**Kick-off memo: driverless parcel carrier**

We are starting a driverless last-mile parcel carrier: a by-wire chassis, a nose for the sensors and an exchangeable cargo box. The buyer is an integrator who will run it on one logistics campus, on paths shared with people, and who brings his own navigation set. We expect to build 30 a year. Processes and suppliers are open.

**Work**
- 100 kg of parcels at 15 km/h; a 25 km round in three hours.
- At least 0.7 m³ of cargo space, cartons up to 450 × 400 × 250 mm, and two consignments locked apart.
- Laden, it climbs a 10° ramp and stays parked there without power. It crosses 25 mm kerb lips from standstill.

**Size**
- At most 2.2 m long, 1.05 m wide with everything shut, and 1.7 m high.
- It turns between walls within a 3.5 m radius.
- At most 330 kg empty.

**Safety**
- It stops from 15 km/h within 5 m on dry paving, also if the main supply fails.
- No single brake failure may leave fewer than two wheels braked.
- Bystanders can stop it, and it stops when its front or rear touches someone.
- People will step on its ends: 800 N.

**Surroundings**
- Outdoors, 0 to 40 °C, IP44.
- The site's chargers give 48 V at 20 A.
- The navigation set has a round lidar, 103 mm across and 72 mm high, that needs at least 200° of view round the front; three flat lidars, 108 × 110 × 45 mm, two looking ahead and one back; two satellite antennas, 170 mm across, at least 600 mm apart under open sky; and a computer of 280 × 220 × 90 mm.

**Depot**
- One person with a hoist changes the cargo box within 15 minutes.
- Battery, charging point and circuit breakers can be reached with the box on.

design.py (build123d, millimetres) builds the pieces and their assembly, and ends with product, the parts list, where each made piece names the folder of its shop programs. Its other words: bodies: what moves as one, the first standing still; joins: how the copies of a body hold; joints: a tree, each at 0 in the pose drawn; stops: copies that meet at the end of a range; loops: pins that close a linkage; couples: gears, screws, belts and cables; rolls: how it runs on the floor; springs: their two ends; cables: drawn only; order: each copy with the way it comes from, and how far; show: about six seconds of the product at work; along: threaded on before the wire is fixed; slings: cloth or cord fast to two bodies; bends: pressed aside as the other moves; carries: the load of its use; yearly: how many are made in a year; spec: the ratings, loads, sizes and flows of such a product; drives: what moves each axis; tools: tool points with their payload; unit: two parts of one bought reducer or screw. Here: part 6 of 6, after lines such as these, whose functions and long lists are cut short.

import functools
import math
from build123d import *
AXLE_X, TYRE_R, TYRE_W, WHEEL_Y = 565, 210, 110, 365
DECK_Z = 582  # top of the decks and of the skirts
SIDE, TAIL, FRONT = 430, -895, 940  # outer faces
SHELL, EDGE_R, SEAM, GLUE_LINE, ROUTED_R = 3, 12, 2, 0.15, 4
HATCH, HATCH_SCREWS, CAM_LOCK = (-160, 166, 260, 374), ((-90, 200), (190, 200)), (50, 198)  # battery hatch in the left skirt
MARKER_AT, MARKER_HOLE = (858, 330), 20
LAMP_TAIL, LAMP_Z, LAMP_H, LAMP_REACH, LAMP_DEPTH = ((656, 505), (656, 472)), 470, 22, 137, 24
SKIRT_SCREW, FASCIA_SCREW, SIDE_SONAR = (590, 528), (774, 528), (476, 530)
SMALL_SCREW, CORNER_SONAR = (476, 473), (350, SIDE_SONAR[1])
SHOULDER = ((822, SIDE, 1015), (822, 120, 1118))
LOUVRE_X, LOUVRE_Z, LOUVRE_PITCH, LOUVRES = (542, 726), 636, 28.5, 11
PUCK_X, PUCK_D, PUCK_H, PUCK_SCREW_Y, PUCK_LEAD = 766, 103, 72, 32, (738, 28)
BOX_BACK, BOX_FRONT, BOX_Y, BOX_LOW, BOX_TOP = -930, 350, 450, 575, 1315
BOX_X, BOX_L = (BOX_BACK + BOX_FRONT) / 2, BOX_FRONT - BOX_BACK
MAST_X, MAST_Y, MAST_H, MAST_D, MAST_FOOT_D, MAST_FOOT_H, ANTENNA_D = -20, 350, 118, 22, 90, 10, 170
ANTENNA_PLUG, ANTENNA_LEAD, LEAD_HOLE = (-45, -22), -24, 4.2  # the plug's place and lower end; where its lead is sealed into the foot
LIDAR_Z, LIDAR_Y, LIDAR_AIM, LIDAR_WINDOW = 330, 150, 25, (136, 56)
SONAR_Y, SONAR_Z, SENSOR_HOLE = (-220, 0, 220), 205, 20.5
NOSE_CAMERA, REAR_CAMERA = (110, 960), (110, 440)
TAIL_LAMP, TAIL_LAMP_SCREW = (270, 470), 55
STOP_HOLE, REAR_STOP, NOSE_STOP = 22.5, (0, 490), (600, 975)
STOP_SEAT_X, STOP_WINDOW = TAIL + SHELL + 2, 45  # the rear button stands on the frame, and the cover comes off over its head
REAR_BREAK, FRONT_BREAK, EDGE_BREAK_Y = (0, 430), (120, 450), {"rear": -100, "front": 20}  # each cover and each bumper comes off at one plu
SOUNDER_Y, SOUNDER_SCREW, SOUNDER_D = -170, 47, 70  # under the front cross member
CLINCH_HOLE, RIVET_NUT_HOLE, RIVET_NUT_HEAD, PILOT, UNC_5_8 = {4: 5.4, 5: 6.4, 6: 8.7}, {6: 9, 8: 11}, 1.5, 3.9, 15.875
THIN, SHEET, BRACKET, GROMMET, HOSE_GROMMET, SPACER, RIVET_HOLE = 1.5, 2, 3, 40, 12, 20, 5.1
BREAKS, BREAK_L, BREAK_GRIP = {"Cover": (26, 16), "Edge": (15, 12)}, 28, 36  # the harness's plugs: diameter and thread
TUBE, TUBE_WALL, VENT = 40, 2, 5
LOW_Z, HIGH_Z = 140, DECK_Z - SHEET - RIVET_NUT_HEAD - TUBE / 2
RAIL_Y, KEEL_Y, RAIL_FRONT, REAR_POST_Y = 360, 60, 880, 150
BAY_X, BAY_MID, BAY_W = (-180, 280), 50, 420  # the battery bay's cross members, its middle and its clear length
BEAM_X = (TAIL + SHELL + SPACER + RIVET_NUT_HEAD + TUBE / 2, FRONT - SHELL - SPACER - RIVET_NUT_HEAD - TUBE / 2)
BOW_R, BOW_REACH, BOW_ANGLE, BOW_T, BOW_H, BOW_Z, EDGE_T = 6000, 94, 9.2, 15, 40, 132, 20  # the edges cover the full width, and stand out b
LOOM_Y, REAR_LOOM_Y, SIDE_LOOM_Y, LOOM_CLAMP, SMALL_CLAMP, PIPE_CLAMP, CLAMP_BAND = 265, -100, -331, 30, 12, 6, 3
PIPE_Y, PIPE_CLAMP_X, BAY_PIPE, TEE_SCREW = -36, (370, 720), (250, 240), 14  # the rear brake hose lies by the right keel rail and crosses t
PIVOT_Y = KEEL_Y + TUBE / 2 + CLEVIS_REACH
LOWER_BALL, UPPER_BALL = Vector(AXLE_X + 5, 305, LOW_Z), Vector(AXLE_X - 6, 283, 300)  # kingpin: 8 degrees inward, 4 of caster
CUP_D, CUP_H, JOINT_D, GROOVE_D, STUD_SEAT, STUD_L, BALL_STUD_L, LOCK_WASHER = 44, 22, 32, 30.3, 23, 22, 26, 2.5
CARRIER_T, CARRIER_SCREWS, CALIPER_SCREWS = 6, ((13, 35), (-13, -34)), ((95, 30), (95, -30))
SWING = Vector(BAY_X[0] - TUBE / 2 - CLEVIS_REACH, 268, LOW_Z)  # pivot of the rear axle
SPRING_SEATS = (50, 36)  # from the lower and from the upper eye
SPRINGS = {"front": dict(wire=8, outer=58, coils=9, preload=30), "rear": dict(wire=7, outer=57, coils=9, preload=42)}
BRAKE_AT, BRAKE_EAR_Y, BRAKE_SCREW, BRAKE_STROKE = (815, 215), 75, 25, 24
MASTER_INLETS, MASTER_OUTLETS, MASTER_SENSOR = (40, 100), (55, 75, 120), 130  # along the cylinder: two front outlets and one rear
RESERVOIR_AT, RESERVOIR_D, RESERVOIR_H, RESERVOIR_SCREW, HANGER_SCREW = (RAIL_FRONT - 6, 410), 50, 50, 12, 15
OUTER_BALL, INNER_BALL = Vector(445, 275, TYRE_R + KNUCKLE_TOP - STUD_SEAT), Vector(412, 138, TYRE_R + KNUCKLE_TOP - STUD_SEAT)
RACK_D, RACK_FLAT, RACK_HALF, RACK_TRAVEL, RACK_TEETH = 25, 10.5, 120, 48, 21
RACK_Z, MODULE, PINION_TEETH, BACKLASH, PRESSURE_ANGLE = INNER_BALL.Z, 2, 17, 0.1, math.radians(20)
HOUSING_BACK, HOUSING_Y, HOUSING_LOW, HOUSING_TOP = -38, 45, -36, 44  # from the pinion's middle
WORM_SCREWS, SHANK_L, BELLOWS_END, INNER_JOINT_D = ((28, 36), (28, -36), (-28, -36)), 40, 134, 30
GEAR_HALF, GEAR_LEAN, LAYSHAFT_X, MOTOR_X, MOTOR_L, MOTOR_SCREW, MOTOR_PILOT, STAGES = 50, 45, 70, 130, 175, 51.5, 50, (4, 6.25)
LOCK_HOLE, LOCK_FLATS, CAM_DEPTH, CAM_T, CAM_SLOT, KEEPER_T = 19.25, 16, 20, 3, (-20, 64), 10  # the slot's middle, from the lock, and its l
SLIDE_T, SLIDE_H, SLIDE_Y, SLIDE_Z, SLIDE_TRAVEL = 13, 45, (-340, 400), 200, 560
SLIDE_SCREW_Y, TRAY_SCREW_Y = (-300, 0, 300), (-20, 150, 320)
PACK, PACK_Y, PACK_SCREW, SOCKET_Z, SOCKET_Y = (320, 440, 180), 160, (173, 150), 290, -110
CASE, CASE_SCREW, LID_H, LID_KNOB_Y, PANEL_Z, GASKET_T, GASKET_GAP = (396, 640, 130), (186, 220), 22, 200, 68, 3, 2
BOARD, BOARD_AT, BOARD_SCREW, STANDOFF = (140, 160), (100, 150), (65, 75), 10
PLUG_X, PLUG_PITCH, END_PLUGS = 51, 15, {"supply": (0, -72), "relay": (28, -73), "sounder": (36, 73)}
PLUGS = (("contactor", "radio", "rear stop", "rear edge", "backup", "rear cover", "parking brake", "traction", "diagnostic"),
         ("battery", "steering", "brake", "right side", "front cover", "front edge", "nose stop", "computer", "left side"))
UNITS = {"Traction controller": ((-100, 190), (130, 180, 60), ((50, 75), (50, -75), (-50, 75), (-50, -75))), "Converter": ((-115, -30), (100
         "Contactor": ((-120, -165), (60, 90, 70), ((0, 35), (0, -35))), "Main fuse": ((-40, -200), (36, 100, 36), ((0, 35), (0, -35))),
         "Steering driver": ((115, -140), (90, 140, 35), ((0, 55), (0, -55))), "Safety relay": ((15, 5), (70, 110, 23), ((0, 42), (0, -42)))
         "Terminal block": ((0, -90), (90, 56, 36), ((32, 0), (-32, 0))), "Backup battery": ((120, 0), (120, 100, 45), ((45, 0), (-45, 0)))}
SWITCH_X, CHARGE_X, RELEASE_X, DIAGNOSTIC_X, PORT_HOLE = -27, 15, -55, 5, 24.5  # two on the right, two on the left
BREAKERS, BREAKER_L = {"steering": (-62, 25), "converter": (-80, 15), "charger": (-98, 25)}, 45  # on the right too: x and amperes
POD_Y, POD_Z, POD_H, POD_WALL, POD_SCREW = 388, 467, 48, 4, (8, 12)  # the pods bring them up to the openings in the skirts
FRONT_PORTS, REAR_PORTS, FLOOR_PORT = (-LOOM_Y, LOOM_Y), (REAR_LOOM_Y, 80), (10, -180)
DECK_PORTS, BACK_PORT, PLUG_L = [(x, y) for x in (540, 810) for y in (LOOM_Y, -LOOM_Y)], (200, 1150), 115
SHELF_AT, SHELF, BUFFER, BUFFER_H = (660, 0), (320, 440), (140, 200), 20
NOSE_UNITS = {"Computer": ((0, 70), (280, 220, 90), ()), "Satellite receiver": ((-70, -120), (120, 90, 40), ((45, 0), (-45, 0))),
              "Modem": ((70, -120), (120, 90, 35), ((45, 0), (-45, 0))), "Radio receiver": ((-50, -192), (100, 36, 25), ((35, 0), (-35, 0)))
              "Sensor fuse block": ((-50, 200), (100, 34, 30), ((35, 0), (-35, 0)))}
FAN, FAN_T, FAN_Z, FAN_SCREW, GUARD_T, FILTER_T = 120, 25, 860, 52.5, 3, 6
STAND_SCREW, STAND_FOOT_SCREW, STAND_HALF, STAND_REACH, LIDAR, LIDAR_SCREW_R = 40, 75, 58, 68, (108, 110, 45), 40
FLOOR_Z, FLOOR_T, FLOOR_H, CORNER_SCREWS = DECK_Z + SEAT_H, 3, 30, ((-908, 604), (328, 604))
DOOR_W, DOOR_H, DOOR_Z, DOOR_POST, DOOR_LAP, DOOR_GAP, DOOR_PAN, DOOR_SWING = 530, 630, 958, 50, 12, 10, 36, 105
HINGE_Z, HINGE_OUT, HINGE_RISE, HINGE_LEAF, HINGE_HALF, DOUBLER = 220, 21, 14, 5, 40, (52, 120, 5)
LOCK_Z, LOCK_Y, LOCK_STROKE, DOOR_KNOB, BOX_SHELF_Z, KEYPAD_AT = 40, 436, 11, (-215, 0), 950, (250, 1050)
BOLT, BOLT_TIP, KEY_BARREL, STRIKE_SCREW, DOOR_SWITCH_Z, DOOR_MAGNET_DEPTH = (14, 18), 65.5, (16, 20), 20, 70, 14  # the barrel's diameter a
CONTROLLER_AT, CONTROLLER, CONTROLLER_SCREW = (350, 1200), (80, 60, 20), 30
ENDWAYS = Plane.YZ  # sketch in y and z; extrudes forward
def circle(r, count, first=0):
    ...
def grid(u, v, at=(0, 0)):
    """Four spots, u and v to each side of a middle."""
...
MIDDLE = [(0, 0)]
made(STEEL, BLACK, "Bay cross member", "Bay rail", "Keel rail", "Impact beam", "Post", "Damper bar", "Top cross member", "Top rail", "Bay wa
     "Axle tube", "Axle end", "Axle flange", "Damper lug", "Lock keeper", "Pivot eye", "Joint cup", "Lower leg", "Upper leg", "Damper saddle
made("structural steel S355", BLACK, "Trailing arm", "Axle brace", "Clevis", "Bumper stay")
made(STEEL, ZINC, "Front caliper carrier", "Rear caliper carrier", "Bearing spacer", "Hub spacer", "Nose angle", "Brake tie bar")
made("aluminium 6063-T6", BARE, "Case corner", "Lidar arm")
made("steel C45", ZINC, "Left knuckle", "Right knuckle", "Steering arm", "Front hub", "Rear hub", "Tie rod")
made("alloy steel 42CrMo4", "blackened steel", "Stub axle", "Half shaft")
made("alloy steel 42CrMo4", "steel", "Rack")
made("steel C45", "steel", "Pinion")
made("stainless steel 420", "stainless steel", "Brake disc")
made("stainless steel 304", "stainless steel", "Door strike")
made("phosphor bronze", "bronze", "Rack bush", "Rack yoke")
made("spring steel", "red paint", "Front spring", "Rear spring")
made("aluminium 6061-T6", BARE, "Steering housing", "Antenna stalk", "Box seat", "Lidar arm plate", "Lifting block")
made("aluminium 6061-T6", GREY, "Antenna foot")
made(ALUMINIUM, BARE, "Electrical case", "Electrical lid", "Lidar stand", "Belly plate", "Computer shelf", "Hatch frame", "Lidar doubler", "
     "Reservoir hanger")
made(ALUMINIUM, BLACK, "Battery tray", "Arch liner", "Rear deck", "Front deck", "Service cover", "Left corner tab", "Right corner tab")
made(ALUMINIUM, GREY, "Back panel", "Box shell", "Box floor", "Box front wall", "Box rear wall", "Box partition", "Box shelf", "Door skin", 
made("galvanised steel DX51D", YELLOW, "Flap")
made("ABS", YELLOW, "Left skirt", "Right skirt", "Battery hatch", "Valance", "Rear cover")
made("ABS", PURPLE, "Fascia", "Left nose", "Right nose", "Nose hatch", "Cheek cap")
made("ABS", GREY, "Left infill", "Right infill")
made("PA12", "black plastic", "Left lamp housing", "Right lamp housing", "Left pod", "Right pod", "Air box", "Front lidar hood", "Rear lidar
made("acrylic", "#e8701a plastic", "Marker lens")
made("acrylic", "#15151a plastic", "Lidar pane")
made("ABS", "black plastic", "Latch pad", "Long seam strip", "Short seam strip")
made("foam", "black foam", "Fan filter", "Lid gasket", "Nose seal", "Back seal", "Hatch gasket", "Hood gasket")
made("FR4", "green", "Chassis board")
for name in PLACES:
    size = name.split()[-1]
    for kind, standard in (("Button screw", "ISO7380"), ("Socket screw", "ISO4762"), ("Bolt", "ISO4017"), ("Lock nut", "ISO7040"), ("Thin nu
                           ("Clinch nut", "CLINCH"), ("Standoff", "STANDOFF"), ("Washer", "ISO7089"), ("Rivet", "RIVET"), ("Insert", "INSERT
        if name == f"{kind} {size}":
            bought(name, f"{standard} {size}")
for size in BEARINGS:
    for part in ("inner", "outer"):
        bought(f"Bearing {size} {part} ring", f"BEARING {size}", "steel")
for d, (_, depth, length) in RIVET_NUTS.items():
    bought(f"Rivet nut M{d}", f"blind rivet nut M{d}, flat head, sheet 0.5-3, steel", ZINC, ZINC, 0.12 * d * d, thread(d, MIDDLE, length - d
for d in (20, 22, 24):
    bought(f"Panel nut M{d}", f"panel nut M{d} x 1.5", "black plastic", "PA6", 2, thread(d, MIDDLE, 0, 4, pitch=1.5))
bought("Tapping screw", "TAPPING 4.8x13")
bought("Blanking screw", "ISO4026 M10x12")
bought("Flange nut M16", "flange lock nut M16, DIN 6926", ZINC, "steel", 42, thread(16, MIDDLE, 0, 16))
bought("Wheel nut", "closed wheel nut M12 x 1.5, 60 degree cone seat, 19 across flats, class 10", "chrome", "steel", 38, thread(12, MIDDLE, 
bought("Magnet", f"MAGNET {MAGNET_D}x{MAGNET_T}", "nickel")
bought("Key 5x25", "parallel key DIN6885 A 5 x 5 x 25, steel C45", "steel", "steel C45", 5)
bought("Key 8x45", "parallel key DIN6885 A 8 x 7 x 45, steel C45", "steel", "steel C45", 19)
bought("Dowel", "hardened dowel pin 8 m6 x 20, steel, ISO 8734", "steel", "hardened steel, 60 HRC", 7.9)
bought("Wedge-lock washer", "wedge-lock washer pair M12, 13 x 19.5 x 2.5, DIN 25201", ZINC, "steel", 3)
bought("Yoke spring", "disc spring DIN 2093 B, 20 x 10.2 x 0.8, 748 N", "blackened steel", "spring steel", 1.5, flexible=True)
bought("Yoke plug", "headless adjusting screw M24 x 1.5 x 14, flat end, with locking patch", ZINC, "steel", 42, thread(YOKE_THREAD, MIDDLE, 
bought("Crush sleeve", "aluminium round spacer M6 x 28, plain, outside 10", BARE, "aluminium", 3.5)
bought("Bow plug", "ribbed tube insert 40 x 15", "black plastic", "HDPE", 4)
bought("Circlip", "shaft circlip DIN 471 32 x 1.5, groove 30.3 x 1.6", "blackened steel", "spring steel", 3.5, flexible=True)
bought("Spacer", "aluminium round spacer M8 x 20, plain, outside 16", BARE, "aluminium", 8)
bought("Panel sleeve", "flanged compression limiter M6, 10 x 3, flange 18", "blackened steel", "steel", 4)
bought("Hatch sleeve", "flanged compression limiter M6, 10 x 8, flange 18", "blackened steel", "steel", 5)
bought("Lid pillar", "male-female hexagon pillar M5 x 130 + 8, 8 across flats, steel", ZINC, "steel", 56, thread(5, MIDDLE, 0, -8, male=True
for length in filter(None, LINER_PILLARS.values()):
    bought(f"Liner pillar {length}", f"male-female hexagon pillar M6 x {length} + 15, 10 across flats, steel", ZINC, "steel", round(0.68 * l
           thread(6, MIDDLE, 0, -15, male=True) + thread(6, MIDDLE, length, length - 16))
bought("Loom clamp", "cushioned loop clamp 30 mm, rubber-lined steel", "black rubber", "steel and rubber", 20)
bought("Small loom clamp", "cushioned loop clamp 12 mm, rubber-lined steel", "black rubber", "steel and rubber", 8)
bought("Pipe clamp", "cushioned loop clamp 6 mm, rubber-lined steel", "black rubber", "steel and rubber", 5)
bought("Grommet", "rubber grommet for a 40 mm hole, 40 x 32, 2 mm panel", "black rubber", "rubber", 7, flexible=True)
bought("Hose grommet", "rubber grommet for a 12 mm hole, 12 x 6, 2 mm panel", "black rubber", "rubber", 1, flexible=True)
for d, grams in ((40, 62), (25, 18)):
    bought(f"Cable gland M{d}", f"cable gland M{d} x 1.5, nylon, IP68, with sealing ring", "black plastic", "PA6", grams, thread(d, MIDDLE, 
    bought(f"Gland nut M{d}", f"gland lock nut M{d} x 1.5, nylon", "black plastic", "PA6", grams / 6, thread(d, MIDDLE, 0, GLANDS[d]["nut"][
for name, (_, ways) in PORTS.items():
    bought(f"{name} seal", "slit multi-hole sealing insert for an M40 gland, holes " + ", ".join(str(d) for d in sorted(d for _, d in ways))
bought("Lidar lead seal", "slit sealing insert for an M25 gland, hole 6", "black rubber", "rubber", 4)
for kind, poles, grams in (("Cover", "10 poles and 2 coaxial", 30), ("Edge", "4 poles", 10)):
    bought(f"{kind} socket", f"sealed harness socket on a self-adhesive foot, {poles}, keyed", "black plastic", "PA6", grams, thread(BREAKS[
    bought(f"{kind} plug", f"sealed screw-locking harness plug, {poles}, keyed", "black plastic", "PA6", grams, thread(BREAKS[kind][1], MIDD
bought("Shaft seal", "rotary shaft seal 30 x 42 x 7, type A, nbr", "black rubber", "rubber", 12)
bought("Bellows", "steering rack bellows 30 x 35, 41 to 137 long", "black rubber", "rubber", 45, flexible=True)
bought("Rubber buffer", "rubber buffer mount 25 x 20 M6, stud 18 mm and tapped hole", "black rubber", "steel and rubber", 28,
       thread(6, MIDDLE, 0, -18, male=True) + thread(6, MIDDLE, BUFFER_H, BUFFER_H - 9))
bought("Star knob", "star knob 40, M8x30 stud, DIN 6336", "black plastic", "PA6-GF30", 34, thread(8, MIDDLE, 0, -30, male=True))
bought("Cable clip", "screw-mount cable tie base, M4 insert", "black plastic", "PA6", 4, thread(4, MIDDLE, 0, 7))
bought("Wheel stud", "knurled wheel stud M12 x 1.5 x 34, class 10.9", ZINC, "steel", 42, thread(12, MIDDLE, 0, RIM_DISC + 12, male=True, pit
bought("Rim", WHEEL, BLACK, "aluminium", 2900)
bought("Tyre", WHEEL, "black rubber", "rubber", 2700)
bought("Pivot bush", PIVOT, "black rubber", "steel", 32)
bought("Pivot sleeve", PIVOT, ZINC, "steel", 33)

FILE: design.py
BALL_JOINT = "press-in suspension ball joint 32 with circlip groove, M12 stud"
bought("Ball joint socket", BALL_JOINT, ZINC, "steel", 110)
bought("Ball joint stud", BALL_JOINT, ZINC, "steel", 78, thread(12, MIDDLE, STUD_SEAT, STUD_SEAT + BALL_STUD_L, male=True))
OUTER_END, INNER_END = "tie rod end, M12 stud, M12 right-hand shank", "booted axial rack joint, M12 stud, M12 left-hand sleeve"
bought("Outer tie rod socket", OUTER_END, ZINC, "steel", 130, thread(12, MIDDLE, SHANK_L, SHANK_L - 20, plane=ENDWAYS))
bought("Outer tie rod stud", OUTER_END, ZINC, "steel", 75, thread(12, MIDDLE, STUD_SEAT, STUD_SEAT + STUD_L, male=True))
bought("Inner tie rod socket", INNER_END, ZINC, "steel", 110, thread(12, MIDDLE, RACK_HALF - INNER_BALL.Y, RACK_HALF - INNER_BALL.Y - 16, male=True))
bought("Inner tie rod stud", INNER_END, ZINC, "steel", 68, thread(12, MIDDLE, SHANK_L, SHANK_L - 20))
bought("Left-hand nut", "thin nut M12 left-hand, DIN 439", ZINC, "steel", 8, thread(12, MIDDLE, 0, 6))
for end in SPRINGS:
    closed, _, opened = damper_lengths(end)
    what, seat = f"coil-over damper {opened:.0f} long, {opened - closed:.0f} stroke, rubber-bushed 10 mm eyes", SPRING_SEATS[0] + spring_length(end)
    bought(f"{end.title()} damper tube", what, BLACK, "steel", 520)
    bought(f"{end.title()} damper rod", what, "chrome", "steel", 140, thread(10, MIDDLE, seat - 5, seat + 10, male=True))
bought("Damper head", "rubber-bushed damper eye 10 mm with spring seat, M10", BLACK, "aluminium", 110, thread(10, MIDDLE, -5, 13))
bought("Caliper", "hydraulic brake caliper with pads, 32 mm piston, for a 180 x 4 disc", BLACK, "aluminium", 620, thread(8, CALIPER_SCREWS, 0, 17))

TRANSAXLE = "transaxle gearbox 25:1 with differential, two helical stages in oil, splined outputs, 350 N m"
bought("Transaxle case", TRANSAXLE, BARE, "aluminium", 4200, thread(8, GEARBOX_SCREWS + MOTOR_SCREWS, GEAR_HALF, GEAR_ROOM + 1) + thread(8, GEARBOX_SCREWS, -GEAR_HALF, -GEAR_ROOM - 1))
for name, grams in (("Differential", 3500), ("Right output", 900), ("Layshaft", 1000), ("Input pinion", 240)):
    bought(name, TRANSAXLE, "steel", "steel", grams)
MOTOR = "permanent-magnet motor 48 V 3 kW, 4200 rpm, 4800 at most, 12 N m peak, with Hall sensors, encoder, sealed sockets and a steel brake face"
bought("Motor stator", MOTOR, BARE, "aluminium", 6900, thread(5, BRAKE_SCREWS, MOTOR_L, MOTOR_L - 14))
bought("Motor rotor", MOTOR, "steel", "steel", 2850)
PARKING = "enclosed spring-applied brake 8 N m, IP65, with hand release, 24 V 25 W, bore 19, 103 x 42.8"  # 200 N m at the axle; the laden vehicle asks 141 on 10 degrees
bought("Parking brake", PARKING, ZINC, "steel", 1550)
bought("Parking brake rotor", PARKING, "black", "steel", 150)
WORM = "worm gear motor 48 V 250 W, 1500 rpm, 20:1 gearbox, hollow shaft 14, with absolute encoder"
bought("Steering motor", WORM, BARE, "aluminium", 3300)
bought("Steering motor output", WORM, "steel", "steel", 450)
ACTUATOR = "electric cylinder 24 V 60 W, ball screw, 1500 N, 24 stroke, CAN, with two sensor inputs and a run input; it pushes when that drops"
MASTER = "tandem brake master cylinder 19 mm, 24 stroke, front and rear circuits, M10 x 1 ports, with pressure sensor"

bought("Brake actuator", ACTUATOR, BARE, "aluminium", 900)
bought("Brake actuator rod", ACTUATOR, "chrome", "steel", 170, thread(8, MIDDLE, -BRAKE_EAR_Y, 16 - BRAKE_EAR_Y))
bought("Master cylinder", MASTER, BARE, "aluminium", 450)
bought("Master piston", MASTER, "steel", "steel", 110, thread(8, MIDDLE, -BRAKE_EAR_Y, -BRAKE_EAR_Y - 14, male=True))
bought("Brake reservoir", "twin-chamber brake fluid reservoir 80 ml, with level switch", "white plastic", "PP", 130, thread(5, both(RESERVOIR_SCREW, RESERVOIR_H / 2), 0, 9, plane=ENDWAYS))
bought("Brake tee", "brake line tee M10 x 1, with lug", "brass", "brass", 45)
bought("Filler hatch", "screw-in inspection hatch 100", PURPLE, "ABS", 55)

SLIDE = "heavy ball-bearing slide 45 x 13, 740 long, 560 travel, 60 kg a pair, with hold-in and hold-out detents of 50 N"
bought("Slide channel", SLIDE, ZINC, "steel", 750, thread(5, [(y, 0) for y in SLIDE_SCREW_Y], 0, 4, plane=ENDWAYS))
bought("Slide runner", SLIDE, ZINC, "steel", 650, thread(5, [(y, 0) for y in TRAY_SCREW_Y], SLIDE_T, 6.8, plane=ENDWAYS))
bought("Battery", "LiFePO4 battery 48 V 50 Ah, 150 A, IP67, with protection board, thermistors, two grips and a blind-mate plug of 2 power, 1 charging and 4 signal contacts", "#20303f paint", "steel", 25000)
bought("Battery socket", "floating blind-mate drawer socket 175 A, sealed, 2 power, 1 charging and 4 signal contacts", "black plastic", "PA6-GF30", 90)
bought("Drawer bumper", "adjustable rubber bumper 22 x 20 on an M8 spindle", "black rubber", "rubber", 28, thread(8, MIDDLE, DRAWER_BUMPER_L - 20, -18, male=True))
LOCK = "cam lock 19 x 20, 16 across flats, quarter turn, keyed"
bought("Cam lock", LOCK, "chrome", "zinc", 28, thread(19, MIDDLE, 0, 0.2 - CAM_DEPTH, male=True, pitch=1.5))
bought("Cam lock plug", LOCK, "chrome", "zinc", 16, thread(4, MIDDLE, -CAM_DEPTH - 2.8, 8 - CAM_DEPTH))
bought("Cam lock nut", "cam lock nut M19 x 1.5", ZINC, "steel", 7, thread(19, MIDDLE, 0, 4, pitch=1.5))
bought("Cam lock cam", "ramped cam 45 x 3 for a cam lock, 6 mm square", ZINC, "steel", 24)
for name, what, finish, grams in (("Traction controller", "motor controller 48 V, 160 A peak, CAN, with safe torque off", BARE, 1500), ("Converter", "DC converter 48 V to 24 V 15 A and 12 V 15 A", BARE, 900),
                                  ("Contactor", "contactor 48 V 150 A with precharge, 24 V coil", "black plastic", 450), ("Main fuse", "fuse 150 A 58 V in its holder", "black plastic", 110),
                                  ("Terminal block", "terminal block 58 V, six ways of 30 A, with a 200 A negative bus", "black plastic", 140),
                                  ("Backup battery", "DC backup unit 24 V 15 A: LiFePO4 1.5 Ah with charger, unbroken changeover and two supply-good contacts", "#20303f paint", 700),
                                  ("Steering driver", "servo driver 48 V, 20 A peak, CAN, with safe torque off", BLACK, 400),
                                  ("Radio receiver", "remote stop receiver 868 MHz, 24 V, with whip aerial, two safety contacts and a reset contact", "grey plastic", 140),
                                  ("Safety relay", "two-channel safety relay 24 V, monitored manual reset, one instant contact and one delayed by 1.5 s, 6 A", "yellow plastic", 220),
                                  ("Sensor fuse block", "blade fuse block, ways of 7.5 A at 24 V and of 10, 3, 1 and 1 A at 12 V", "black plastic", 90),
                                  ("Computer", "driving computer 24 V 120 W with Ethernet switch, camera inputs, CAN and ten 12 V sensor ports, each limited to 2 A", BLACK, 5200),
                                  ("Satellite receiver", "dual-antenna RTK receiver with inertial unit, 12 V 4 W", BARE, 420), ("Modem", "cellular modem 12 V 5 W, with whip aerial", BLACK, 350)):
    bought(name, what, finish, "aluminium", grams, thread(5, {**UNITS, **NOSE_UNITS}[name][2], 0, 11))
for amperes in (15, 25):
    bought(f"Breaker {amperes} A", f"push-to-reset thermal circuit breaker {amperes} A, 60 V DC, M10 neck", "black plastic", "PA6", 28, thread(10, MIDDLE, 11, 0, male=True, pitch=1))
bought("Breaker cap", "splash cap with knurled nut M10 x 1, for a circuit breaker", "clear", "PVC", 3, thread(10, MIDDLE, 0, 8, pitch=1))
BARRELS = {"Service switch": ("sealed battery isolator switch 48 V 200 A", 24, 40, "red plastic", 120), "Charging socket": ("sealed charging socket 48 V 20 A, keyed", 24, 26, "black plastic", 40),
           "Brake release": ("key-locked pull handle with Bowden cable, M24 bush", 24, 20, "red plastic", 160),
           "Diagnostic socket": ("diagnostic socket, 8 poles, keyed", 24, 26, "black plastic", 35), "Box socket": ("panel socket, 8 poles and 2 coaxial, keyed", 24, 16, "black plastic", 35),
           "Sonar": ("ultrasonic sensor 12 V 0.3 W, 40 kHz, M20, with M8 sockets", 20, 20, "black plastic", 25), "Camera": ("camera 12 V 1.5 W, 120 degrees, M20, with coaxial socket", 20, 30, "black plastic", 45),
           "Stop button": ("emergency stop button 22 mm, 40 mm head, twist release, 2 NC", 22, 13, "red plastic", 56)}
for name, (what, d, depth, finish, grams) in BARRELS.items():
    bought(name, what, finish, "PA6", grams, thread(d, MIDDLE, 0, -depth, male=True, pitch=1.5))
PIECES["Box socket"]["threads"] += thread(16, MIDDLE, 7, -6, pitch=1)
bought("Box plug", "screw-locking plug with a long grip, 8 poles and 2 coaxial, keyed", "black plastic", "PA6", 110, thread(16, MIDDLE, 8, -4, male=True, pitch=1))
bought("Solid-state lidar", "solid-state lidar 12 V 15 W, 63 x 20 degrees, IP67, Ethernet on an M12 socket", BLACK, "aluminium", 750, thread(5, circle(LIDAR_SCREW_R, 4, 45), 0, 10))
bought("Puck lidar", "16-line lidar 12 V 8 W, Ethernet", "#2a2c30 paint", "aluminium", 830, thread(5, [(0, PUCK_SCREW_Y), (0, -PUCK_SCREW_Y)], 0, 10))
bought("Antenna", "satellite survey antenna 170, 5/8-11 UNC", "white plastic", "ASA", 420, thread(UNC_5_8, MIDDLE, 0, 19, pitch=25.4 / 11))
bought("Safety edge", "contact safety edge 34 x 20, two channels NC, with end plugs and lead", "black rubber", "rubber", 600, [t for way in (1, -1) for t in thread(8, MIDDLE, 0, -18, plane=edge_end(way))])
bought("Head lamp", "sealed LED head lamp 12 V 6 W, with socket", "clear", "PC", 40)
bought("Tail lamp", "sealed LED rear combination lamp 12 V 6 W: tail, brake, indicator and reversing, with socket", "#b01818 plastic", "PC", 85, thread(4, both(TAIL_LAMP_SCREW, 0), 0, 9))
bought("Sounder", "sealed warning sounder 24 V 8 W, 105 dB at 1 m", "black plastic", "ABS", 160)
bought("Marker lamp", "sealed LED marker and indicator lamp 12 V 1 W, 20 mm, with M8 socket", "#e8701a plastic", "PC", 10)
bought("Fan", "axial fan 120 x 120 x 25, 12 V 3 W, IP55, with plug", "black plastic", "PBT-GF30", 150)
bought("Fan guard", "filter guard for a 120 fan", "black plastic", "PA6", 25)
bought("Filter cover", "snap-on mat retainer for a 120 filter guard", "black plastic", "PA6", 18)
bought("Keypad", "sealed keypad 12 V, 12 keys, CAN", "stainless steel", "stainless steel 304", 420, thread(4, grid(60, 35), 0, 9))
HINGE = "offset torque hinge 80, 1.5 N m, stop at 105 degrees, aluminium with stainless pin"
BOLT_LOCK = "slam latch 12 V 8 W with key release, sprung bolt 14 x 18 that a motor draws by 11 with 40 N, and bolt switch"
bought("Hinge post leaf", HINGE, BARE, "aluminium 6061-T6", 100)
bought("Hinge door leaf", HINGE, BARE, "aluminium 6061-T6", 115)
bought("Door lock", BOLT_LOCK, ZINC, "steel", 190, thread(4, both(20, 0), 0, 9))
bought("Door bolt", BOLT_LOCK, "steel", "steel", 75)
for name in ("Door knob", "Lid knob"):
    bought(name, "pull knob 28, M5", "stainless steel", "stainless steel 304", 50, thread(5, MIDDLE, 0, 9))
bought("Door gasket", "self-adhesive hollow D seal 10 x 7, EPDM sponge, vulcanised frame 552 x 652, 0.03 N/mm as fitted", "black foam", "foam", 60)
bought("Drip rail", "self-adhesive aluminium drip rail 20 x 12, 1240 long", BARE, "aluminium", 125)
bought("Door switch", "self-adhesive reed switch 28 x 14 x 7", "black plastic", "PA6", 5)
bought("Lock controller", "lock controller 12 V, CAN, two fused motor outputs, four switch inputs", "black plastic", "PA6", 110, thread(4, both(CONTROLLER_SCREW, 0), 0, 9))

# How it moves
JOINTS, LOOPS, STOPS, COILS = [], [], [], []
PINION_PER_DEGREE = math.radians(MODULE * PINION_TEETH / 2)
PINION_TURN = int(RACK_TRAVEL / PINION_PER_DEGREE)


def joint(name, kind, parent, point, axis, span=None, body=None, **words):
    JOINTS.append({"name": name, "type": kind, "on": parent, "moves": body or name, "at": list(point), "axis": list(axis), **({"range": span} if span else {}), **words})


def strut(side, end, carrier):
    name = f"{side} {end} damper"
    damper, (closed, ride, opened) = NAMED[name], damper_lengths(end)
    low, high, pin = damper["low"], damper["high"], damper["pin"]
    along = (high - low).normalized()
    joint(name, "hinge", carrier, low, pin, [-20, 20])
    joint(name + " rod", "slide", name, high, along, [closed - ride, opened - ride])
    LOOPS.append({"between": [name + " rod", "frame"], "at": list(high), "axis": list(pin)})
    STOPS.extend({"joint": name + " rod", "at": length - ride, "between": [damper["rod"], damper["tube"]]} for length in (closed, opened))
    COILS.append({"copy": damper["spring"], "from": [name, list(low + along * SPRING_SEATS[0])], "to": [name + " rod", list(high - along * SPRING_SEATS[1])]})


joint("steering", "hinge", "frame", PINION_AT, Z, [-PINION_TURN, PINION_TURN], "pinion")
joint("rack", "slide", "frame", (INNER_BALL.X, 0, RACK_Z), Y, [-RACK_TRAVEL, RACK_TRAVEL])
joint("rear axle", "hinge", "frame", (SWING.X, 0, SWING.Z), Y, [-REAR_SWING, REAR_SWING])
joint("layshaft", "hinge", "rear axle", REAR_AXLE + GEAR_LINE * LAYSHAFT_X, Y)
joint("rotor", "hinge", "rear axle", REAR_AXLE + GEAR_LINE * MOTOR_X, Y)
for side, way in SIDES.items():
    lower, upper, upright_ = f"{side} lower wishbone", f"{side} upper wishbone", f"{side} knuckle"
    joint(lower, "hinge", "frame", (LOWER_BALL.X, way * PIVOT_Y, LOWER_BALL.Z), X * way, [-FRONT_SWING, FRONT_SWING])
    joint(upper, "hinge", "frame", (UPPER_BALL.X, way * PIVOT_Y, UPPER_BALL.Z), X * way, [-FRONT_SWING - 2, FRONT_SWING + 2])
    joint(f"{side} kingpin", "ball", lower, on(way, LOWER_BALL), on(way, UPPER_BALL - LOWER_BALL).normalized(), {"tilt": [-12, 12], "lean": [-12, 12], "turn": [-32, 32]}, upright_)
    joint(f"{side} tie rod", "ball", "rack", on(way, INNER_BALL), on(way, OUTER_BALL - INNER_BALL).normalized(), {"tilt": [-18, 18], "lean": [-18, 18], "turn": [-5, 5]})
    LOOPS += [{"type": "ball", "between": [upper, upright_], "at": list(on(way, UPPER_BALL))}, {"type": "ball", "between": [f"{side} tie rod", upright_], "at": list(on(way, OUTER_BALL))}]
    joint(f"{side} front wheel", "hinge", upright_, (AXLE_X, way * WHEEL_Y, TYRE_R), Y)
    joint(f"{side} rear wheel", "hinge", "rear axle", (-AXLE_X, way * WHEEL_Y, TYRE_R), Y)
    strut(side, "front", lower)
    strut(side, "rear", "rear axle")
joint("brake", "slide", "frame", (BRAKE_AT[0], 0, BRAKE_AT[1]), Y, [0, BRAKE_STROKE], "brake rod")
joint("battery drawer", "slide", "frame", (BAY_MID, 0, SLIDE_Z), Y, [0, SLIDE_TRAVEL], after={"battery lock": 90}, holds_by=["Slide channel-1", "Slide runner-1"])
joint("battery lock", "hinge", "battery drawer", (CAM_LOCK[0], SIDE, CAM_LOCK[1]), Y, [0, 90], holds_by=["Cam lock-1", "Cam lock plug-1"])
STOPS.append({"joint": "battery drawer", "at": SLIDE_TRAVEL, "between": ["Slide runner-1", "Slide channel-1"]})
STOPS.extend({"joint": "rack", "at": way * RACK_TRAVEL, "between": [f"Inner tie rod socket-{k}", f"Rack bush-{k}"]} for k, way in ((1, -1), (2, 1)))
for name, way in DOORS.items():
    joint(f"{name} door bolt", "slide", "frame", (BOX_X, LOCK_Y, DOOR_Z - way * LOCK_Z), X * -way, [0, LOCK_STROKE])
    joint(f"{name} door", "hinge", "frame", (BOX_X + way * HINGE_X, BOX_Y + HINGE_RISE, DOOR_Z), Z * -way, [0, DOOR_SWING], after={f"{name} door bolt": LOCK_STROKE}, holds_by=NAMED[f"{name} door"])
    STOPS.append({"joint": f"{name} door", "at": DOOR_SWING, "between": NAMED[f"{name} door"]})

# 48 V, 150 A: battery, drawer socket, main fuse, service switch; all loads together draw 133 A at most. Every return goes to the terminal block's negative bus, and from there to the battery.
#   Three branches each go from the terminal block through a breaker behind the right flap, which is reset with the box on.
#   The charging socket (20 A) reaches the battery's protection board through a 25 A breaker.
#   Behind the contactor: traction controller (160 A peak in the phases, 100 A from the battery; three 10 mm2 phases and an encoder cable to the motor);
#   through a 25 A breaker the steering driver (20 A peak; motor and encoder cables).
#   Ahead of the contactor, through a 15 A breaker: the converter, so that computer and brake stay on in a stop.
# 24 V, 15 A: computer (5 A, by the sensor fuse block); through the backup battery the chassis board (8 A at most), which has a fuse for each branch: the brake cylinder (3.75 A peak on two
#   contacts a pole, CAN; the brake's pressure sensor and level switch go to it), the safety relay with the parking brake (1 A) and the contactor's coil (0.3 A), the sounder,
#   the stop receiver, which stands with its aerial in the plastic nose, and the board's two regulators, one for its controller alone.
#   If pack, breaker or converter fail, the backup battery opens the stop loop and feeds the board for ten minutes: the discs stop the vehicle, and the hazard lamps flash.
# 12 V, 15 A, by the sensor fuse block: 10 A to the computer's limited ports for four lidars (Ethernet), four cameras, satellite receiver and modem; 1 A to each fan;
#   3 A by the box plug to the lock controller (CAN), which feeds the keypad, drives the two latches, and reads their bolt switches and the two door switches.
#   The vehicle drives only with both doors shut and latched. Without power, a key opens each door, and the handle behind the left flap frees the parking brake.
# 12 V, 3 A, made on the board: a self-resetting fuse for each head lamp, each rear lamp, each side and each end's sonars (LIN). The sounder warns, and pips while the vehicle reverses.
# Stop loop: two buttons, two safety edges, the backup battery's contacts and the radio receiver lie in series, normally closed, in both channels of the safety relay, which stays off until
#   the remote resets it. At once it takes the traction's torque off and makes the brake cylinder brake all four wheels, while the steering still works.
#   After 1.5 s it drops the contactor, the steering and the parking brake, whose coils are clamped at 27 V to let go quickly.
# The harness is made on the bench, with a plug at each unit, lamp and sensor; these plugs aren't drawn
#   Each end cover has a harness of its own, and a slack loop lets it come 200 mm off before it is unplugged. The skirts' sonars and markers are unplugged from the wheel arches.
CABLES = []
RED, HOSE = "red plastic", "grey rubber"


def cable(d, *corners, finish="black rubber"):
    """Straight runs with round bends. A corner is a point of the frame, or a body and a point."""
    bodies, points = zip(*[(c[0], Vector(c[1])) if isinstance(c, tuple) and len(c) == 2 else ("frame", Vector(c)) for c in corners])
    runs = [b - a for a, b in zip(points, points[1:])]
    through = [(bodies[0], points[0], runs[0])]
    for k, (before, after) in enumerate(zip(runs, runs[1:]), 1):
        room = min(before.length * (0.95 if k == 1 else 0.48), after.length * (0.95 if k == len(runs) - 1 else 0.48))
        back = min(room, max(20, 4.5 * d * math.tan(math.radians(before.get_angle(after)) / 2)))
        through += [(bodies[k], points[k] - before.normalized() * back, before), (bodies[k], points[k] + after.normalized() * back, after)]
    through.append((bodies[-1], points[-1], runs[-1]))
    CABLES.append({"d": d, "finish": finish, "through": [[body, list(point), list(way.normalized())] for body, point, way in through]})


def lane(k, *corners):
    return [Vector(c) + lane_shift(k) for c in corners]


def terminal(unit, u, v, rise):
    """From a spot on a unit's top up to a height."""
    (x, y), (_, _, high), _ = {**UNITS, **NOSE_UNITS}[unit]
    base = CASE_AT + Z * SHEET if unit in UNITS else Vector(*SHELF_AT, DECK_Z + BUFFER_H + BRACKET)
    top = base + Vector(x + u, y + v, high)
    return [top, Vector(top.X, top.Y, rise)]


def plug_spot(name):
    return next(((2 * column - 1) * PLUG_X, (names.index(name) - 4) * PLUG_PITCH) for column, names in enumerate(PLUGS) if name in names) if name not in END_PLUGS else END_PLUGS[name]


def plug(name, rise):
    spot = CASE_AT + Vector(*BOARD_AT, SHEET + STANDOFF + 1.6) + Vector(plug_spot(name))
    return [spot, Vector(spot.X, spot.Y, rise)]


PORT_Z = CASE_AT.Z + PANEL_Z
LOOM_Z, SIDE_LOOM_Z = [HIGH_Z - TUBE / 2 - CLAMP_BAND - d / 2 for d in (LOOM_CLAMP, SMALL_CLAMP)]


def out_front(way, k, *onward):
    return lane(k, (205, way * LOOM_Y, PORT_Z), (320, way * LOOM_Y, PORT_Z), *[(x, way * LOOM_Y, z) for x, z in onward])


def forward(way, k, x):
    return out_front(way, k, (400, LOOM_Z), (x, LOOM_Z))


def rearward(k):
    return lane(k, *[(x, REAR_PORTS[0], z) for x, z in ((-70, PORT_Z), (-220, PORT_Z), (-300, LOOM_Z), (-780, LOOM_Z))])


def to_axle(k, y, z):
    """Through the motor's port, in a slack bow, and down onto the axle."""
    x = (REAR_AXLE + GEAR_LINE * MOTOR_X).X
    return lane(k, (-90, REAR_PORTS[1], PORT_Z), (-240, REAR_PORTS[1], PORT_Z)) + [("rear axle", (x, y, 480)), ("rear axle", (x, y, z))]


def from_battery(a, b, rise):
    x, y, z = BAY_MID + FLOOR_PORT[0] + 7 * a, FLOOR_PORT[1] - 7 * b, SOCKET_Z - 7 * b
    return [(x, SOCKET_Y - 24, z), (x, y, z), (x, y, rise)]


def wire_electrical_box():
    switch = Vector(SWITCH_X, 40 - POD_Y, POD_Z)
    cable(9, *from_battery(-1, 1, 486), *terminal("Main fuse", -12, 35, 486)[::-1], finish=RED)
    cable(9, *terminal("Main fuse", 0, -25, POD_Z + 6), switch + Vector(5, 55, 6), switch + Vector(5, 0, 6), finish=RED)
    cable(9, switch + Vector(3, 0, -6), switch + Vector(3, 60, -6), *terminal("Contactor", 0, -25, 505)[::-1], finish=RED)
    cable(9, *terminal("Contactor", 0, 25, 492), *terminal("Traction controller", -13, -70, 492)[::-1], finish=RED)
    cable(9, *from_battery(1, 1, 486), *terminal("Terminal block", 34, -18, 486)[::-1])
    cable(9, *terminal("Terminal block", 34, 18, 490), *terminal("Traction controller", 13, -70, 490)[::-1])
    cable(4, *from_battery(1, -1, 440), *plug("battery", 440)[::-1])
    cable(5, *from_battery(-1, -1, 462), *terminal("Terminal block", 8, -18, 462)[::-1], finish=RED)
    cable(7, *terminal("Terminal block", -7, -18, 455), (35, -255, POD_Z), (CHARGE_X, -295, POD_Z), (CHARGE_X, 26 - POD_Y, POD_Z))
    cable(5, switch + Vector(-7, 0, 2), switch + Vector(-7, 60, 2), (-25, -160, 479), *terminal("Terminal block", -35, -18, 479)[::-1], finish=RED)
    cable(7, *terminal("Terminal block", -35, 18, 468), *terminal("Converter", 25, -50, 468)[::-1])
    cable(5, *terminal("Contactor", 20, -10, 494), *terminal("Terminal block", -21, -18, 494)[::-1], finish=RED)
    cable(7, *terminal("Terminal block", 8, 14, 462), *terminal("Steering driver", -25, 0, 462)[::-1])
    cable(7, *terminal("Converter", 25, 60, 480), *terminal("Backup battery", -45, -25, 480)[::-1])
    cable(7, *terminal("Backup battery", -20, 10, 468), *plug("supply", 468)[::-1])
    for name, u, rise in (("steering", -21, 455), ("converter", -35, 450), ("charger", -7, 461)):
        x = BREAKERS[name][0]
        cable(7, (x, POD_WALL + BREAKER_L - POD_Y, POD_Z), (x, -250, POD_Z + 4), (x, -110, POD_Z + 4), *terminal("Terminal block", u, 0, rise)[::-1], finish=RED)
    for name, unit, u, v, rise in (("contactor", "Contactor", 20, 30, 476), ("relay", "Safety relay", 0, 30, 436), ("traction", "Traction controller", 53, 10, 470), ("steering", "Steering driver", 25, 50, 458),
                                   ("backup", "Backup battery", -45, 25, 456)):
        cable(4, *plug(name, rise), *terminal(unit, u, v, rise)[::-1])
    cable(4, *plug("diagnostic", POD_Z), (DIAGNOSTIC_X, 270, POD_Z), (DIAGNOSTIC_X, POD_Y - 26, POD_Z))


def wire_drives():
    motor_z, worm = (REAR_AXLE + GEAR_LINE * MOTOR_X).Z, PINION_AT + Z * HOUSING_TOP
    for k in range(3):
        cable(7, *terminal("Traction controller", 13 * k - 13, -15 + 14 * k, 484), *to_axle((6, 3, 4)[k], GEAR_HALF + 27 + 12 * k, motor_z + 61), finish="orange plastic")
    cable(5, *terminal("Traction controller", -26, -30, 478), *to_axle(1, GEAR_HALF + 123, motor_z + 61))
    cable(4, *plug("parking brake", 470), *to_axle(7, GEAR_HALF + MOTOR_L + 22, motor_z + PARKING_D / 2))
    for d, k, u, end in ((7, 4, 0, worm + Vector(-30, 140, 76)), (5, 7, 25, worm + Z * 88)):
        way_out = lane(k, (190, -LOOM_Y, PORT_Z), (end.X, -LOOM_Y, PORT_Z))
        cable(d, *terminal("Steering driver", u, -40, way_out[0].Z), *way_out, (end.X, end.Y, way_out[0].Z), end)
    x, z = BRAKE_AT
    cable(6, *plug("brake", PORT_Z), *forward(-1, 3, x - 30), (x, -250, 400), (x, -250, z), (x, -BRAKE_EAR_Y - 140, z))
    sensor, cap = BRAKE_EAR_Y + MASTER_SENSOR, Vector(RESERVOIR_AT[0] + RESERVOIR_D / 2 + 2, -18, RESERVOIR_AT[1] + RESERVOIR_H + 6)
    cable(3, (x, sensor, z + 42), (x, sensor, 292), (x, -190, 292), (x, -190, z + 19))
    cable(3, cap, cap - Y * 40, (x, -60, 280), (x, -170, 280), (x, -170, z + 19))
    lever, lug = REAR_AXLE + GEAR_LINE * (MOTOR_X + RELEASE_R), GEAR_HALF + MOTOR_L + 1
    cable(5, (RELEASE_X, POD_Y - 20, POD_Z), (RELEASE_X, -SIDE_LOOM_Y, POD_Z), (-235, -SIDE_LOOM_Y, POD_Z), (-290, 220, 430),
          *[("rear axle", point) for point in (Vector(-345, 120, 390), lever + Y * 120, lever + Y * lug)], finish=HOSE)
    cable(2, ("rear axle", lever + Y * lug), ("rear axle", lever + Y * (lug + 36)), finish="steel")


def pipe_brakes():
    """Braided hoses with M10 x 1 ends, which aren't drawn. One circuit serves the front wheels and one the rear; the reservoir stands above them all."""
    def caliper(end, way, body):
        return [(body, on(way, (end * (AXLE_X + x), y, TYRE_R + z))) for x, y, z in ((68, 336, 72), (83, 336, 39))]

    (x, z), (bay_y, bay_z), wall, low = BRAKE_AT, BAY_PIPE, BAY_MID - BAY_W / 2, LOW_Z + TUBE / 2 + CLAMP_BAND + PIPE_CLAMP / 2
    right, left, rear = [BRAKE_EAR_Y + along for along in MASTER_OUTLETS]
    for side, way in SIDES.items():
        start = [(x - 18, left, z), (735, left, z)] if way > 0 else [(x - 18, right, z), (735, right, z), (735, -left, z)]
        cable(6, *start, (735, way * left, 345), (690, way * 195, 370), (f"{side} knuckle", on(way, (640, 270, 330))), *caliper(1, way, f"{side} knuckle"), finish=HOSE)
        cable(6, (wall - 8, way * 16, bay_z), (wall - 8, way * 110, bay_z), (-250, way * 280, 260),
              *[("rear axle", on(way, p)) for p in ((-450, 286, 215), (-600, 286, 295))], *caliper(-1, way, "rear axle"), finish=HOSE)
    cable(6, (x - 18, rear, z), (x - 52, rear, z), (x - 52, 110, low), (x - 52, PIPE_Y, low), (325, PIPE_Y, low), (325, -bay_y, bay_z), (wall - 70, -bay_y, bay_z), (wall - 70, 0, bay_z), (wall - 16, 0, bay_z), finish=HOSE)
    for along, way, rise in zip(MASTER_INLETS, (1, -1), (268, 282)):
        tank = Vector(RESERVOIR_AT[0] + RESERVOIR_D / 2 + 2, way * 10, RESERVOIR_AT[1] - 10)
        cable(7, tank, tank - Z * 35, (x, 30 + way * 10, rise), (x, BRAKE_EAR_Y + along, rise), (x, BRAKE_EAR_Y + along, z + 21), finish=HOSE)


def break_end(place):
    """The back of a harness plug, from its socket's place."""
    return (place * Pos(0, 0, BREAK_L + BREAK_GRIP)).position


def wire_ends():
    """The safety edges' leads, and the sonars' from one to the next."""
    for (name, x, way), sonar_x in zip(ENDS, (TAIL + 13, FRONT - 13)):
        place, y, under = edge_break(name, x, way), EDGE_BREAK_Y[name], LOW_Z - TUBE / 2 - 4
        side, end, edge = (place * Pos(0, 0, 12)).position + Z * BREAKS["Edge"][0] / 2, break_end(place), x + way * (BOW_REACH + 11)
        way_out = forward(1, 5, 800) + [Vector(side.X, 55, z) for z in (480, 250)] if way > 0 else rearward(4) + [Vector(side.X, y, 450)]
        cable(3, *plug(f"{name} edge", way_out[0].Z + 12 * (way < 0)), *way_out, side + Z * 50, side)
        cable(3, end, end - X * way * 18, (end.X - way * 18, y, under), (edge - way * 60, y, under), (edge - way * 36, y, under - 12), (edge, y, under - 12), (edge, y, BOW_Z - 17))
        for a, b in zip(SONAR_Y, SONAR_Y[1:]):
            cable(4, (sonar_x, a + 10, SONAR_Z), (sonar_x, b - 10, SONAR_Z))

def wire_front():
    back, (y, z), r = FRONT - 20, FRONT_BREAK, BREAKS["Cover"][0] / 2
    socket = Vector(FRONT - SHELL - 9, y, z)
    for side, way in SIDES.items():
        def route(k, x):
            corners = forward(way, k, x)
            return plug(f"{side} side", corners[0].Z) + corners

        (sonar_x, sonar_z), (clip_x, clip_z), clip_y = SIDE_SONAR, SMALL_SCREW, SIDE - SHELL - 10.5
        cable(3, *route(2, 440)[:4], *[on(way, p) for p in ((345, 402, clip_z), (440, clip_y, clip_z), (520, clip_y, clip_z), (520, 390, sonar_z), (sonar_x, 385, sonar_z), (sonar_x, SIDE - 20, sonar_z))])
        cable(4, *route(1, 780), *[on(way, p) for p in ((790, 270, 400), (MARKER_AT[0], 275, MARKER_AT[1]), (MARKER_AT[0], SIDE - 18, MARKER_AT[1]))])
        start = [socket + Y * r, socket + Y * 70] if way > 0 else [socket - Z * r, socket - Z * 35, *[(FRONT - SHELL - 5.5, u, z - 35) for u in (60, -190)]]
        cable(4, *start, on(way, (842, 270, LAMP_Z)), *[on(way, HEAD_LAMP.offset(-depth).origin) for depth in (75, LAMP_DEPTH - 3)])
        cable(3, *[on(way, p) for p in ((back, SONAR_Y[2], SONAR_Z + 5), (900, SONAR_Y[2], SONAR_Z + 5), (900, 265, 260), (870, 290, 440))], *[corner_sonar(way).offset(-depth).origin for depth in (55, 20)])
        seat = Pos(BEAM_X[1] + STAND_BACK - STAND_REACH, way * LIDAR_Y, LIDAR_Z) * Rot(0, 0, way * LIDAR_AIM)
        near, far = [(seat * Pos(-LIDAR[0] / 2 - more, 0, 0)).position for more in (0, 45)]
        hole = on(way, (*DECK_PORTS[2], 0))
        cable(6, *terminal("Computer", 128, 85 * way, 730), hole + Z * 730, hole + Z * 490, far + Z * 130, far, near)
    sonar, across = corner_sonar(1).offset(-14).origin, corner_sonar(1).z_dir.cross(Z)
    cable(4, socket + Z * r, (socket.X, y, sonar.Z), sonar + across * 70, sonar + across * 10)
    way_out, end = forward(1, 8, 770), break_end(at((FRONT - SHELL, y, z), -X))
    cable(6, *plug("front cover", way_out[0].Z), *way_out, (770, 215, 380), (810, 165, 380), end - X * 63, end)
    way_out = forward(-1, 0, 760)
    cable(4, *plug("sounder", 500), (225, -200, 500), *way_out, (790, SOUNDER_Y, 515), (RAIL_FRONT - TUBE / 2 - SOUNDER_D / 2, SOUNDER_Y, 515))


def wire_rear():
    def route(name, k):
        corners = rearward(k)
        return plug(name, corners[0].Z + 12) + corners

    cable(5, *route("rear stop", 5), (-800, *REAR_STOP), (STOP_SEAT_X + 47, *REAR_STOP))
    socket, end, r = Vector(TAIL + SHELL + 12, *REAR_BREAK), break_end(at((TAIL + SHELL, *REAR_BREAK), X)), BREAKS["Cover"][0] / 2
    cable(7, *route("rear cover", 3), (-780, -100, 380), (-725, -55, 380), (-725, 0, end.Z - 5), end - Z * 5)
    cable(4, socket - Z * r, *[(socket.X, y, z) for y, z in ((0, 385), (100, 385), (100, 250), (SONAR_Y[2], 250), (SONAR_Y[2], SONAR_Z + 10))])
    for way in SIDES.values():
        side, (lamp_y, lamp_z), (camera_y, camera_z) = socket + Y * way * r, TAIL_LAMP, REAR_CAMERA
        cable(4, side, *[on(way, (socket.X, y, z)) for y, z in ((40, socket.Z), (70, 412), (lamp_y, 412), TAIL_LAMP)], on(way, (TAIL, lamp_y, lamp_z)))
        cable(4, side + X * 10, *[on(way, p) for p in ((socket.X + 10, 45, socket.Z), (TAIL + 55, 65, camera_z), (TAIL + 55, camera_y, camera_z), (TAIL + 30, camera_y, camera_z))])
    x, y = DECK_PORTS[1]
    ends = [[(-705, 0, 420), (-705, 0, LIDAR_Z), (BEAM_X[0] - TUBE / 2 - RIVET_NUT_HEAD + STAND_REACH + LIDAR[0] / 2, 0, LIDAR_Z)]]
    ends += [[(-755 + 3 * way, -255, 400), (-755 + 3 * way, -100, 365), end + Vector(75, 5 * way, 5), end + Vector(0, 5 * way, 5)] for way in (1, -1)]
    for k, (dy, dz), last in zip((4, 8, 6), ((0, -2.8), (2.2, 2.6), (-2.2, 2.6)), ends):  # they pass beside the electrical lid
        loom = lane(k, (x, y, 735), (x, y, LOOM_Z), (425, y, LOOM_Z)) + [(u, SIDE_LOOM_Y + dy, SIDE_LOOM_Z + dz) for u in (325, -225)] + lane(k, (-335, y, LOOM_Z), (-705, y, LOOM_Z))
        cable(6 if k == 4 else 4, *terminal("Computer", -128, 8 * k - 130, loom[0].Z), *loom, *last)


def wire_nose_and_box():
    x, y = DECK_PORTS[0]
    for d, k, source, target in ((7, 4, terminal("Converter", 25, 35, 490) + [(130, 240, 490)], terminal("Sensor fuse block", -42, 0, 735)[::-1]), (5, 3, plug("computer", PORT_Z), terminal("Computer", -128, 65, 735)[::-1]),
                                 (5, 7, plug("nose stop", PORT_Z), [(NOSE_STOP[0], 320, NOSE_STOP[1]), (NOSE_STOP[0], SIDE - 47, NOSE_STOP[1])])):
        cable(d, *source, *forward(1, k, x), *lane(k, (x, y, 735)), *target)
    cable(7, *terminal("Sensor fuse block", -22, 0, 740), *terminal("Computer", -128, 90, 740)[::-1])
    cable(5, *plug("radio", PORT_Z), *forward(-1, 5, x), *lane(5, (x, -y, 690)), *terminal("Radio receiver", -38, 0, 690)[::-1])
    cable(7, (*PUCK_LEAD, SHOULDER[1][2]), (*PUCK_LEAD, 900), *terminal("Computer", 64, -54, 800)[::-1])
    for way in SIDES.values():
        cable(4, *[on(way, on_facet(BROW, *NOSE_CAMERA).offset(-depth).origin) for depth in (30, 80)], *terminal("Computer", 128, 40 * way, 800)[::-1])
        fan = on(way, (LOUVRE_X[1] - FAN / 2, FAN_Y[way] - 10, FAN_Z))
        slack = [fan + Vector(-20, -40, 0), fan + Vector(-20, -40, -220), fan + Vector(-20, -90, -220)] if way > 0 else []  # the hatch comes 200 mm off on its lead
        cable(3, fan, fan - X * 20, *slack, *terminal("Sensor fuse block", 30 - 10 * way, 0, 760)[::-1])
    for unit, u in (("Satellite receiver", -64), ("Modem", 64)):
        cable(6, *terminal(unit, 0, 20, 725), *terminal("Computer", u, -95, 725)[::-1])
    outside, inside = [Vector(BOX_FRONT + x, *BACK_PORT) for x in (PLUG_L, -16)]
    cable(4, outside + Vector(0, -3, 5), outside + Vector(45, -3, 5), (510, 150, 800), *terminal("Computer", -96, 20, 750)[::-1])
    cable(4, outside + Vector(0, 3, 5), outside + Vector(45, 3, 5), (510, 210, 800), *terminal("Sensor fuse block", 0, 0, 760)[::-1])
    for way in SIDES.values():
        shift, corner, x, z = Vector(0, 5 * way, -5), way * (BOX_Y - 12), inside.X - 24, BOX_TOP - 12
        cable(4, outside + shift, outside + shift + X * 30, (495, outside.Y + shift.Y, 900), (487 + 3 * way, -60, 695), *terminal("Satellite receiver", -40, 15 * way, 695)[::-1])
        foot, plug_end = [Vector(BOX_X + MAST_X + u, way * MAST_Y, BOX_TOP + rise) for u, rise in ((ANTENNA_LEAD, 0), (ANTENNA_PLUG[0], MAST_FOOT_H + MAST_H + ANTENNA_PLUG[1]))]
        cable(4, inside + shift, inside + shift - X * 24, (x, inside.Y + shift.Y, z), (x, corner, z), (foot.X, corner, z),
              (foot.X, corner, BOX_TOP - 70), foot - Z * 70, foot + Z * 32, plug_end - Z * 28, plug_end, finish="grey rubber")
    wire_locks(inside + Z * 5)


def wire_locks(start):
    """The leads lie in the box's corners and under its roof, out of the parcels' way."""
    def top(v, rise):
        return [(x, CONTROLLER_AT[0] + v, CONTROLLER_AT[1] + CONTROLLER[1] / 2), (x, CONTROLLER_AT[0] + v, rise)]

    x, back, y, z = BOX_X + 11, BOX_BACK + 30, BOX_Y - 16, BOX_TOP - 20
    cable(5, start, start - X * 20, (start.X - 20, start.Y, z), (start.X - 20, y, z), (x + 60, y, z), *top(-25, z)[::-1])
    cable(5, *top(0, z - 2), (x + 25, y - 30, z - 2), (x + 25, y + 9, z - 2), (x - 70, y + 9, z - 2), (back, y, z - 2), (back, y, KEYPAD_AT[1]), (back, *KEYPAD_AT), (BOX_BACK, *KEYPAD_AT))
    cable(4, *top(25, z + 13), (x + 12, y - 8, z + 13), (BOX_X - 25, y - 8, z + 13), (BOX_X - 25, LOCK_Y, DOOR_Z + LOCK_Z + 90), (BOX_X - 25, LOCK_Y, DOOR_Z + LOCK_Z + 28))
    under = Vector(x, CONTROLLER_AT[0] + 25, CONTROLLER_AT[1] - CONTROLLER[1] / 2)
    cable(4, under, under - Z * 30, (x, LOCK_Y, DOOR_Z + 130), (x, LOCK_Y, DOOR_Z - LOCK_Z + 28))
    for way in DOORS.values():
        cable(3, *[(BOX_X + way * (DOOR_POST - 10), BOX_Y - SHEET - 4, DOOR_Z - way * (LOCK_Z + apart)) for apart in (28, DOOR_SWITCH_Z - 14)])


for wire in (wire_electrical_box, wire_drives, pipe_brakes, wire_ends, wire_front, wire_rear, wire_nose_and_box):
    wire()


def steer(way, seconds):
    """At full lock the leaning kingpin presses the inner wheel down, and its wishbone gives."""
    return {"move": {"steering": way * PINION_TURN, "left lower wishbone": 1.3 * (way < 0), "right lower wishbone": 1.3 * (way > 0)}, "seconds": seconds}


WHEELS = [f"{side} {end} wheel" for end in ("front", "rear") for side in SIDES]

product = {
    "name": "Driverless parcel carrier",
    "yearly": 30,
    "pieces": PIECES,
    "bodies": BODIES,
    "joins": JOINS,
    "joints": JOINTS,
    "stops": STOPS,
    "loops": LOOPS,
    "couples": [{"follows": "rack", "drive": "steering", "ratio": PINION_PER_DEGREE, "between": ["Rack-1", "Pinion-1"]},
                {"follows": "right rear wheel", "drive": "left rear wheel", "ratio": 1, "between": ["Right output-1", "Differential-1"], "unit": True},
                {"follows": "layshaft", "drive": "left rear wheel", "ratio": -STAGES[1], "between": ["Layshaft-1", "Differential-1"], "unit": True},
                {"follows": "rotor", "drive": "layshaft", "ratio": -STAGES[0], "between": ["Input pinion-1", "Layshaft-1"], "unit": True}],
    "rolls": {"along": [1, 0, 0], "wheels": [[wheel, NAMED[wheel]] for wheel in WHEELS], "driven_by": "left rear wheel"},
    "springs": COILS,
    "slings": [[f"Bellows-{k}", "frame", "rack"] for k in (1, 2)],
    "bends": [[f"Bellows-{k}", f"{part}-{k}"] for k in (1, 2) for part in ("Inner tie rod stud", "Left-hand nut", "Tie rod")],  # they fold back as the tie rod comes in
    "drives": [{"joint": "left rear wheel", "by": ["Motor stator-1", "Motor rotor-1"], "rated": 161, "peak": 285, "speed": 1140, "brake": True},  # 6.8 and 12 N m through 25:1 at 95%, 15 km/h; both rear wheels share it
               {"joint": "steering", "by": ["Steering motor-1", "Steering motor output-1"], "rated": 22, "peak": 44, "speed": 450},  # 1.6 N m through 20:1 at 70%
               {"joint": "brake", "by": ["Brake actuator-1", "Brake actuator rod-1"], "rated": 1000, "peak": 1500, "speed": 45},
               *[{"joint": f"{name} door bolt", "by": NAMED[f"{name} lock"], "rated": 40, "peak": 60, "speed": 30} for name in DOORS]],
    "tools": [{"on": "Box floor-1", "at": [BOX_X, 0, FLOOR_Z + FLOOR_T], "payload_kg": 100}],
    "carries": [{"on": ["Box floor-1"], "newtons": 700}, {"on": ["Box shelf-1", "Box shelf-2"], "newtons": 300}],
    "cables": CABLES,
    "order": ORDER,
    "show": [{"move": {"left rear wheel": 60, "rear axle": 1.5}, "seconds": 0.6}, {"move": {"left rear wheel": 270, "rear axle": 0}, "seconds": 0.9},
             steer(1, 0.5), steer(0, 0.4), steer(-1, 0.5), steer(0, 0.4), {"move": {"left rear wheel": 400}, "seconds": 0.6},
             {"move": {"brake": BRAKE_STROKE, "front door bolt": LOCK_STROKE, "rear door bolt": LOCK_STROKE}, "seconds": 0.8},
             {"move": {"front door": DOOR_SWING, "rear door": DOOR_SWING}, "seconds": 1.2}, {"move": {"front door": 0, "rear door": 0}, "seconds": 1}],
    "spec": {"grams": 260000, "volts": 48, "ip": 44},
}
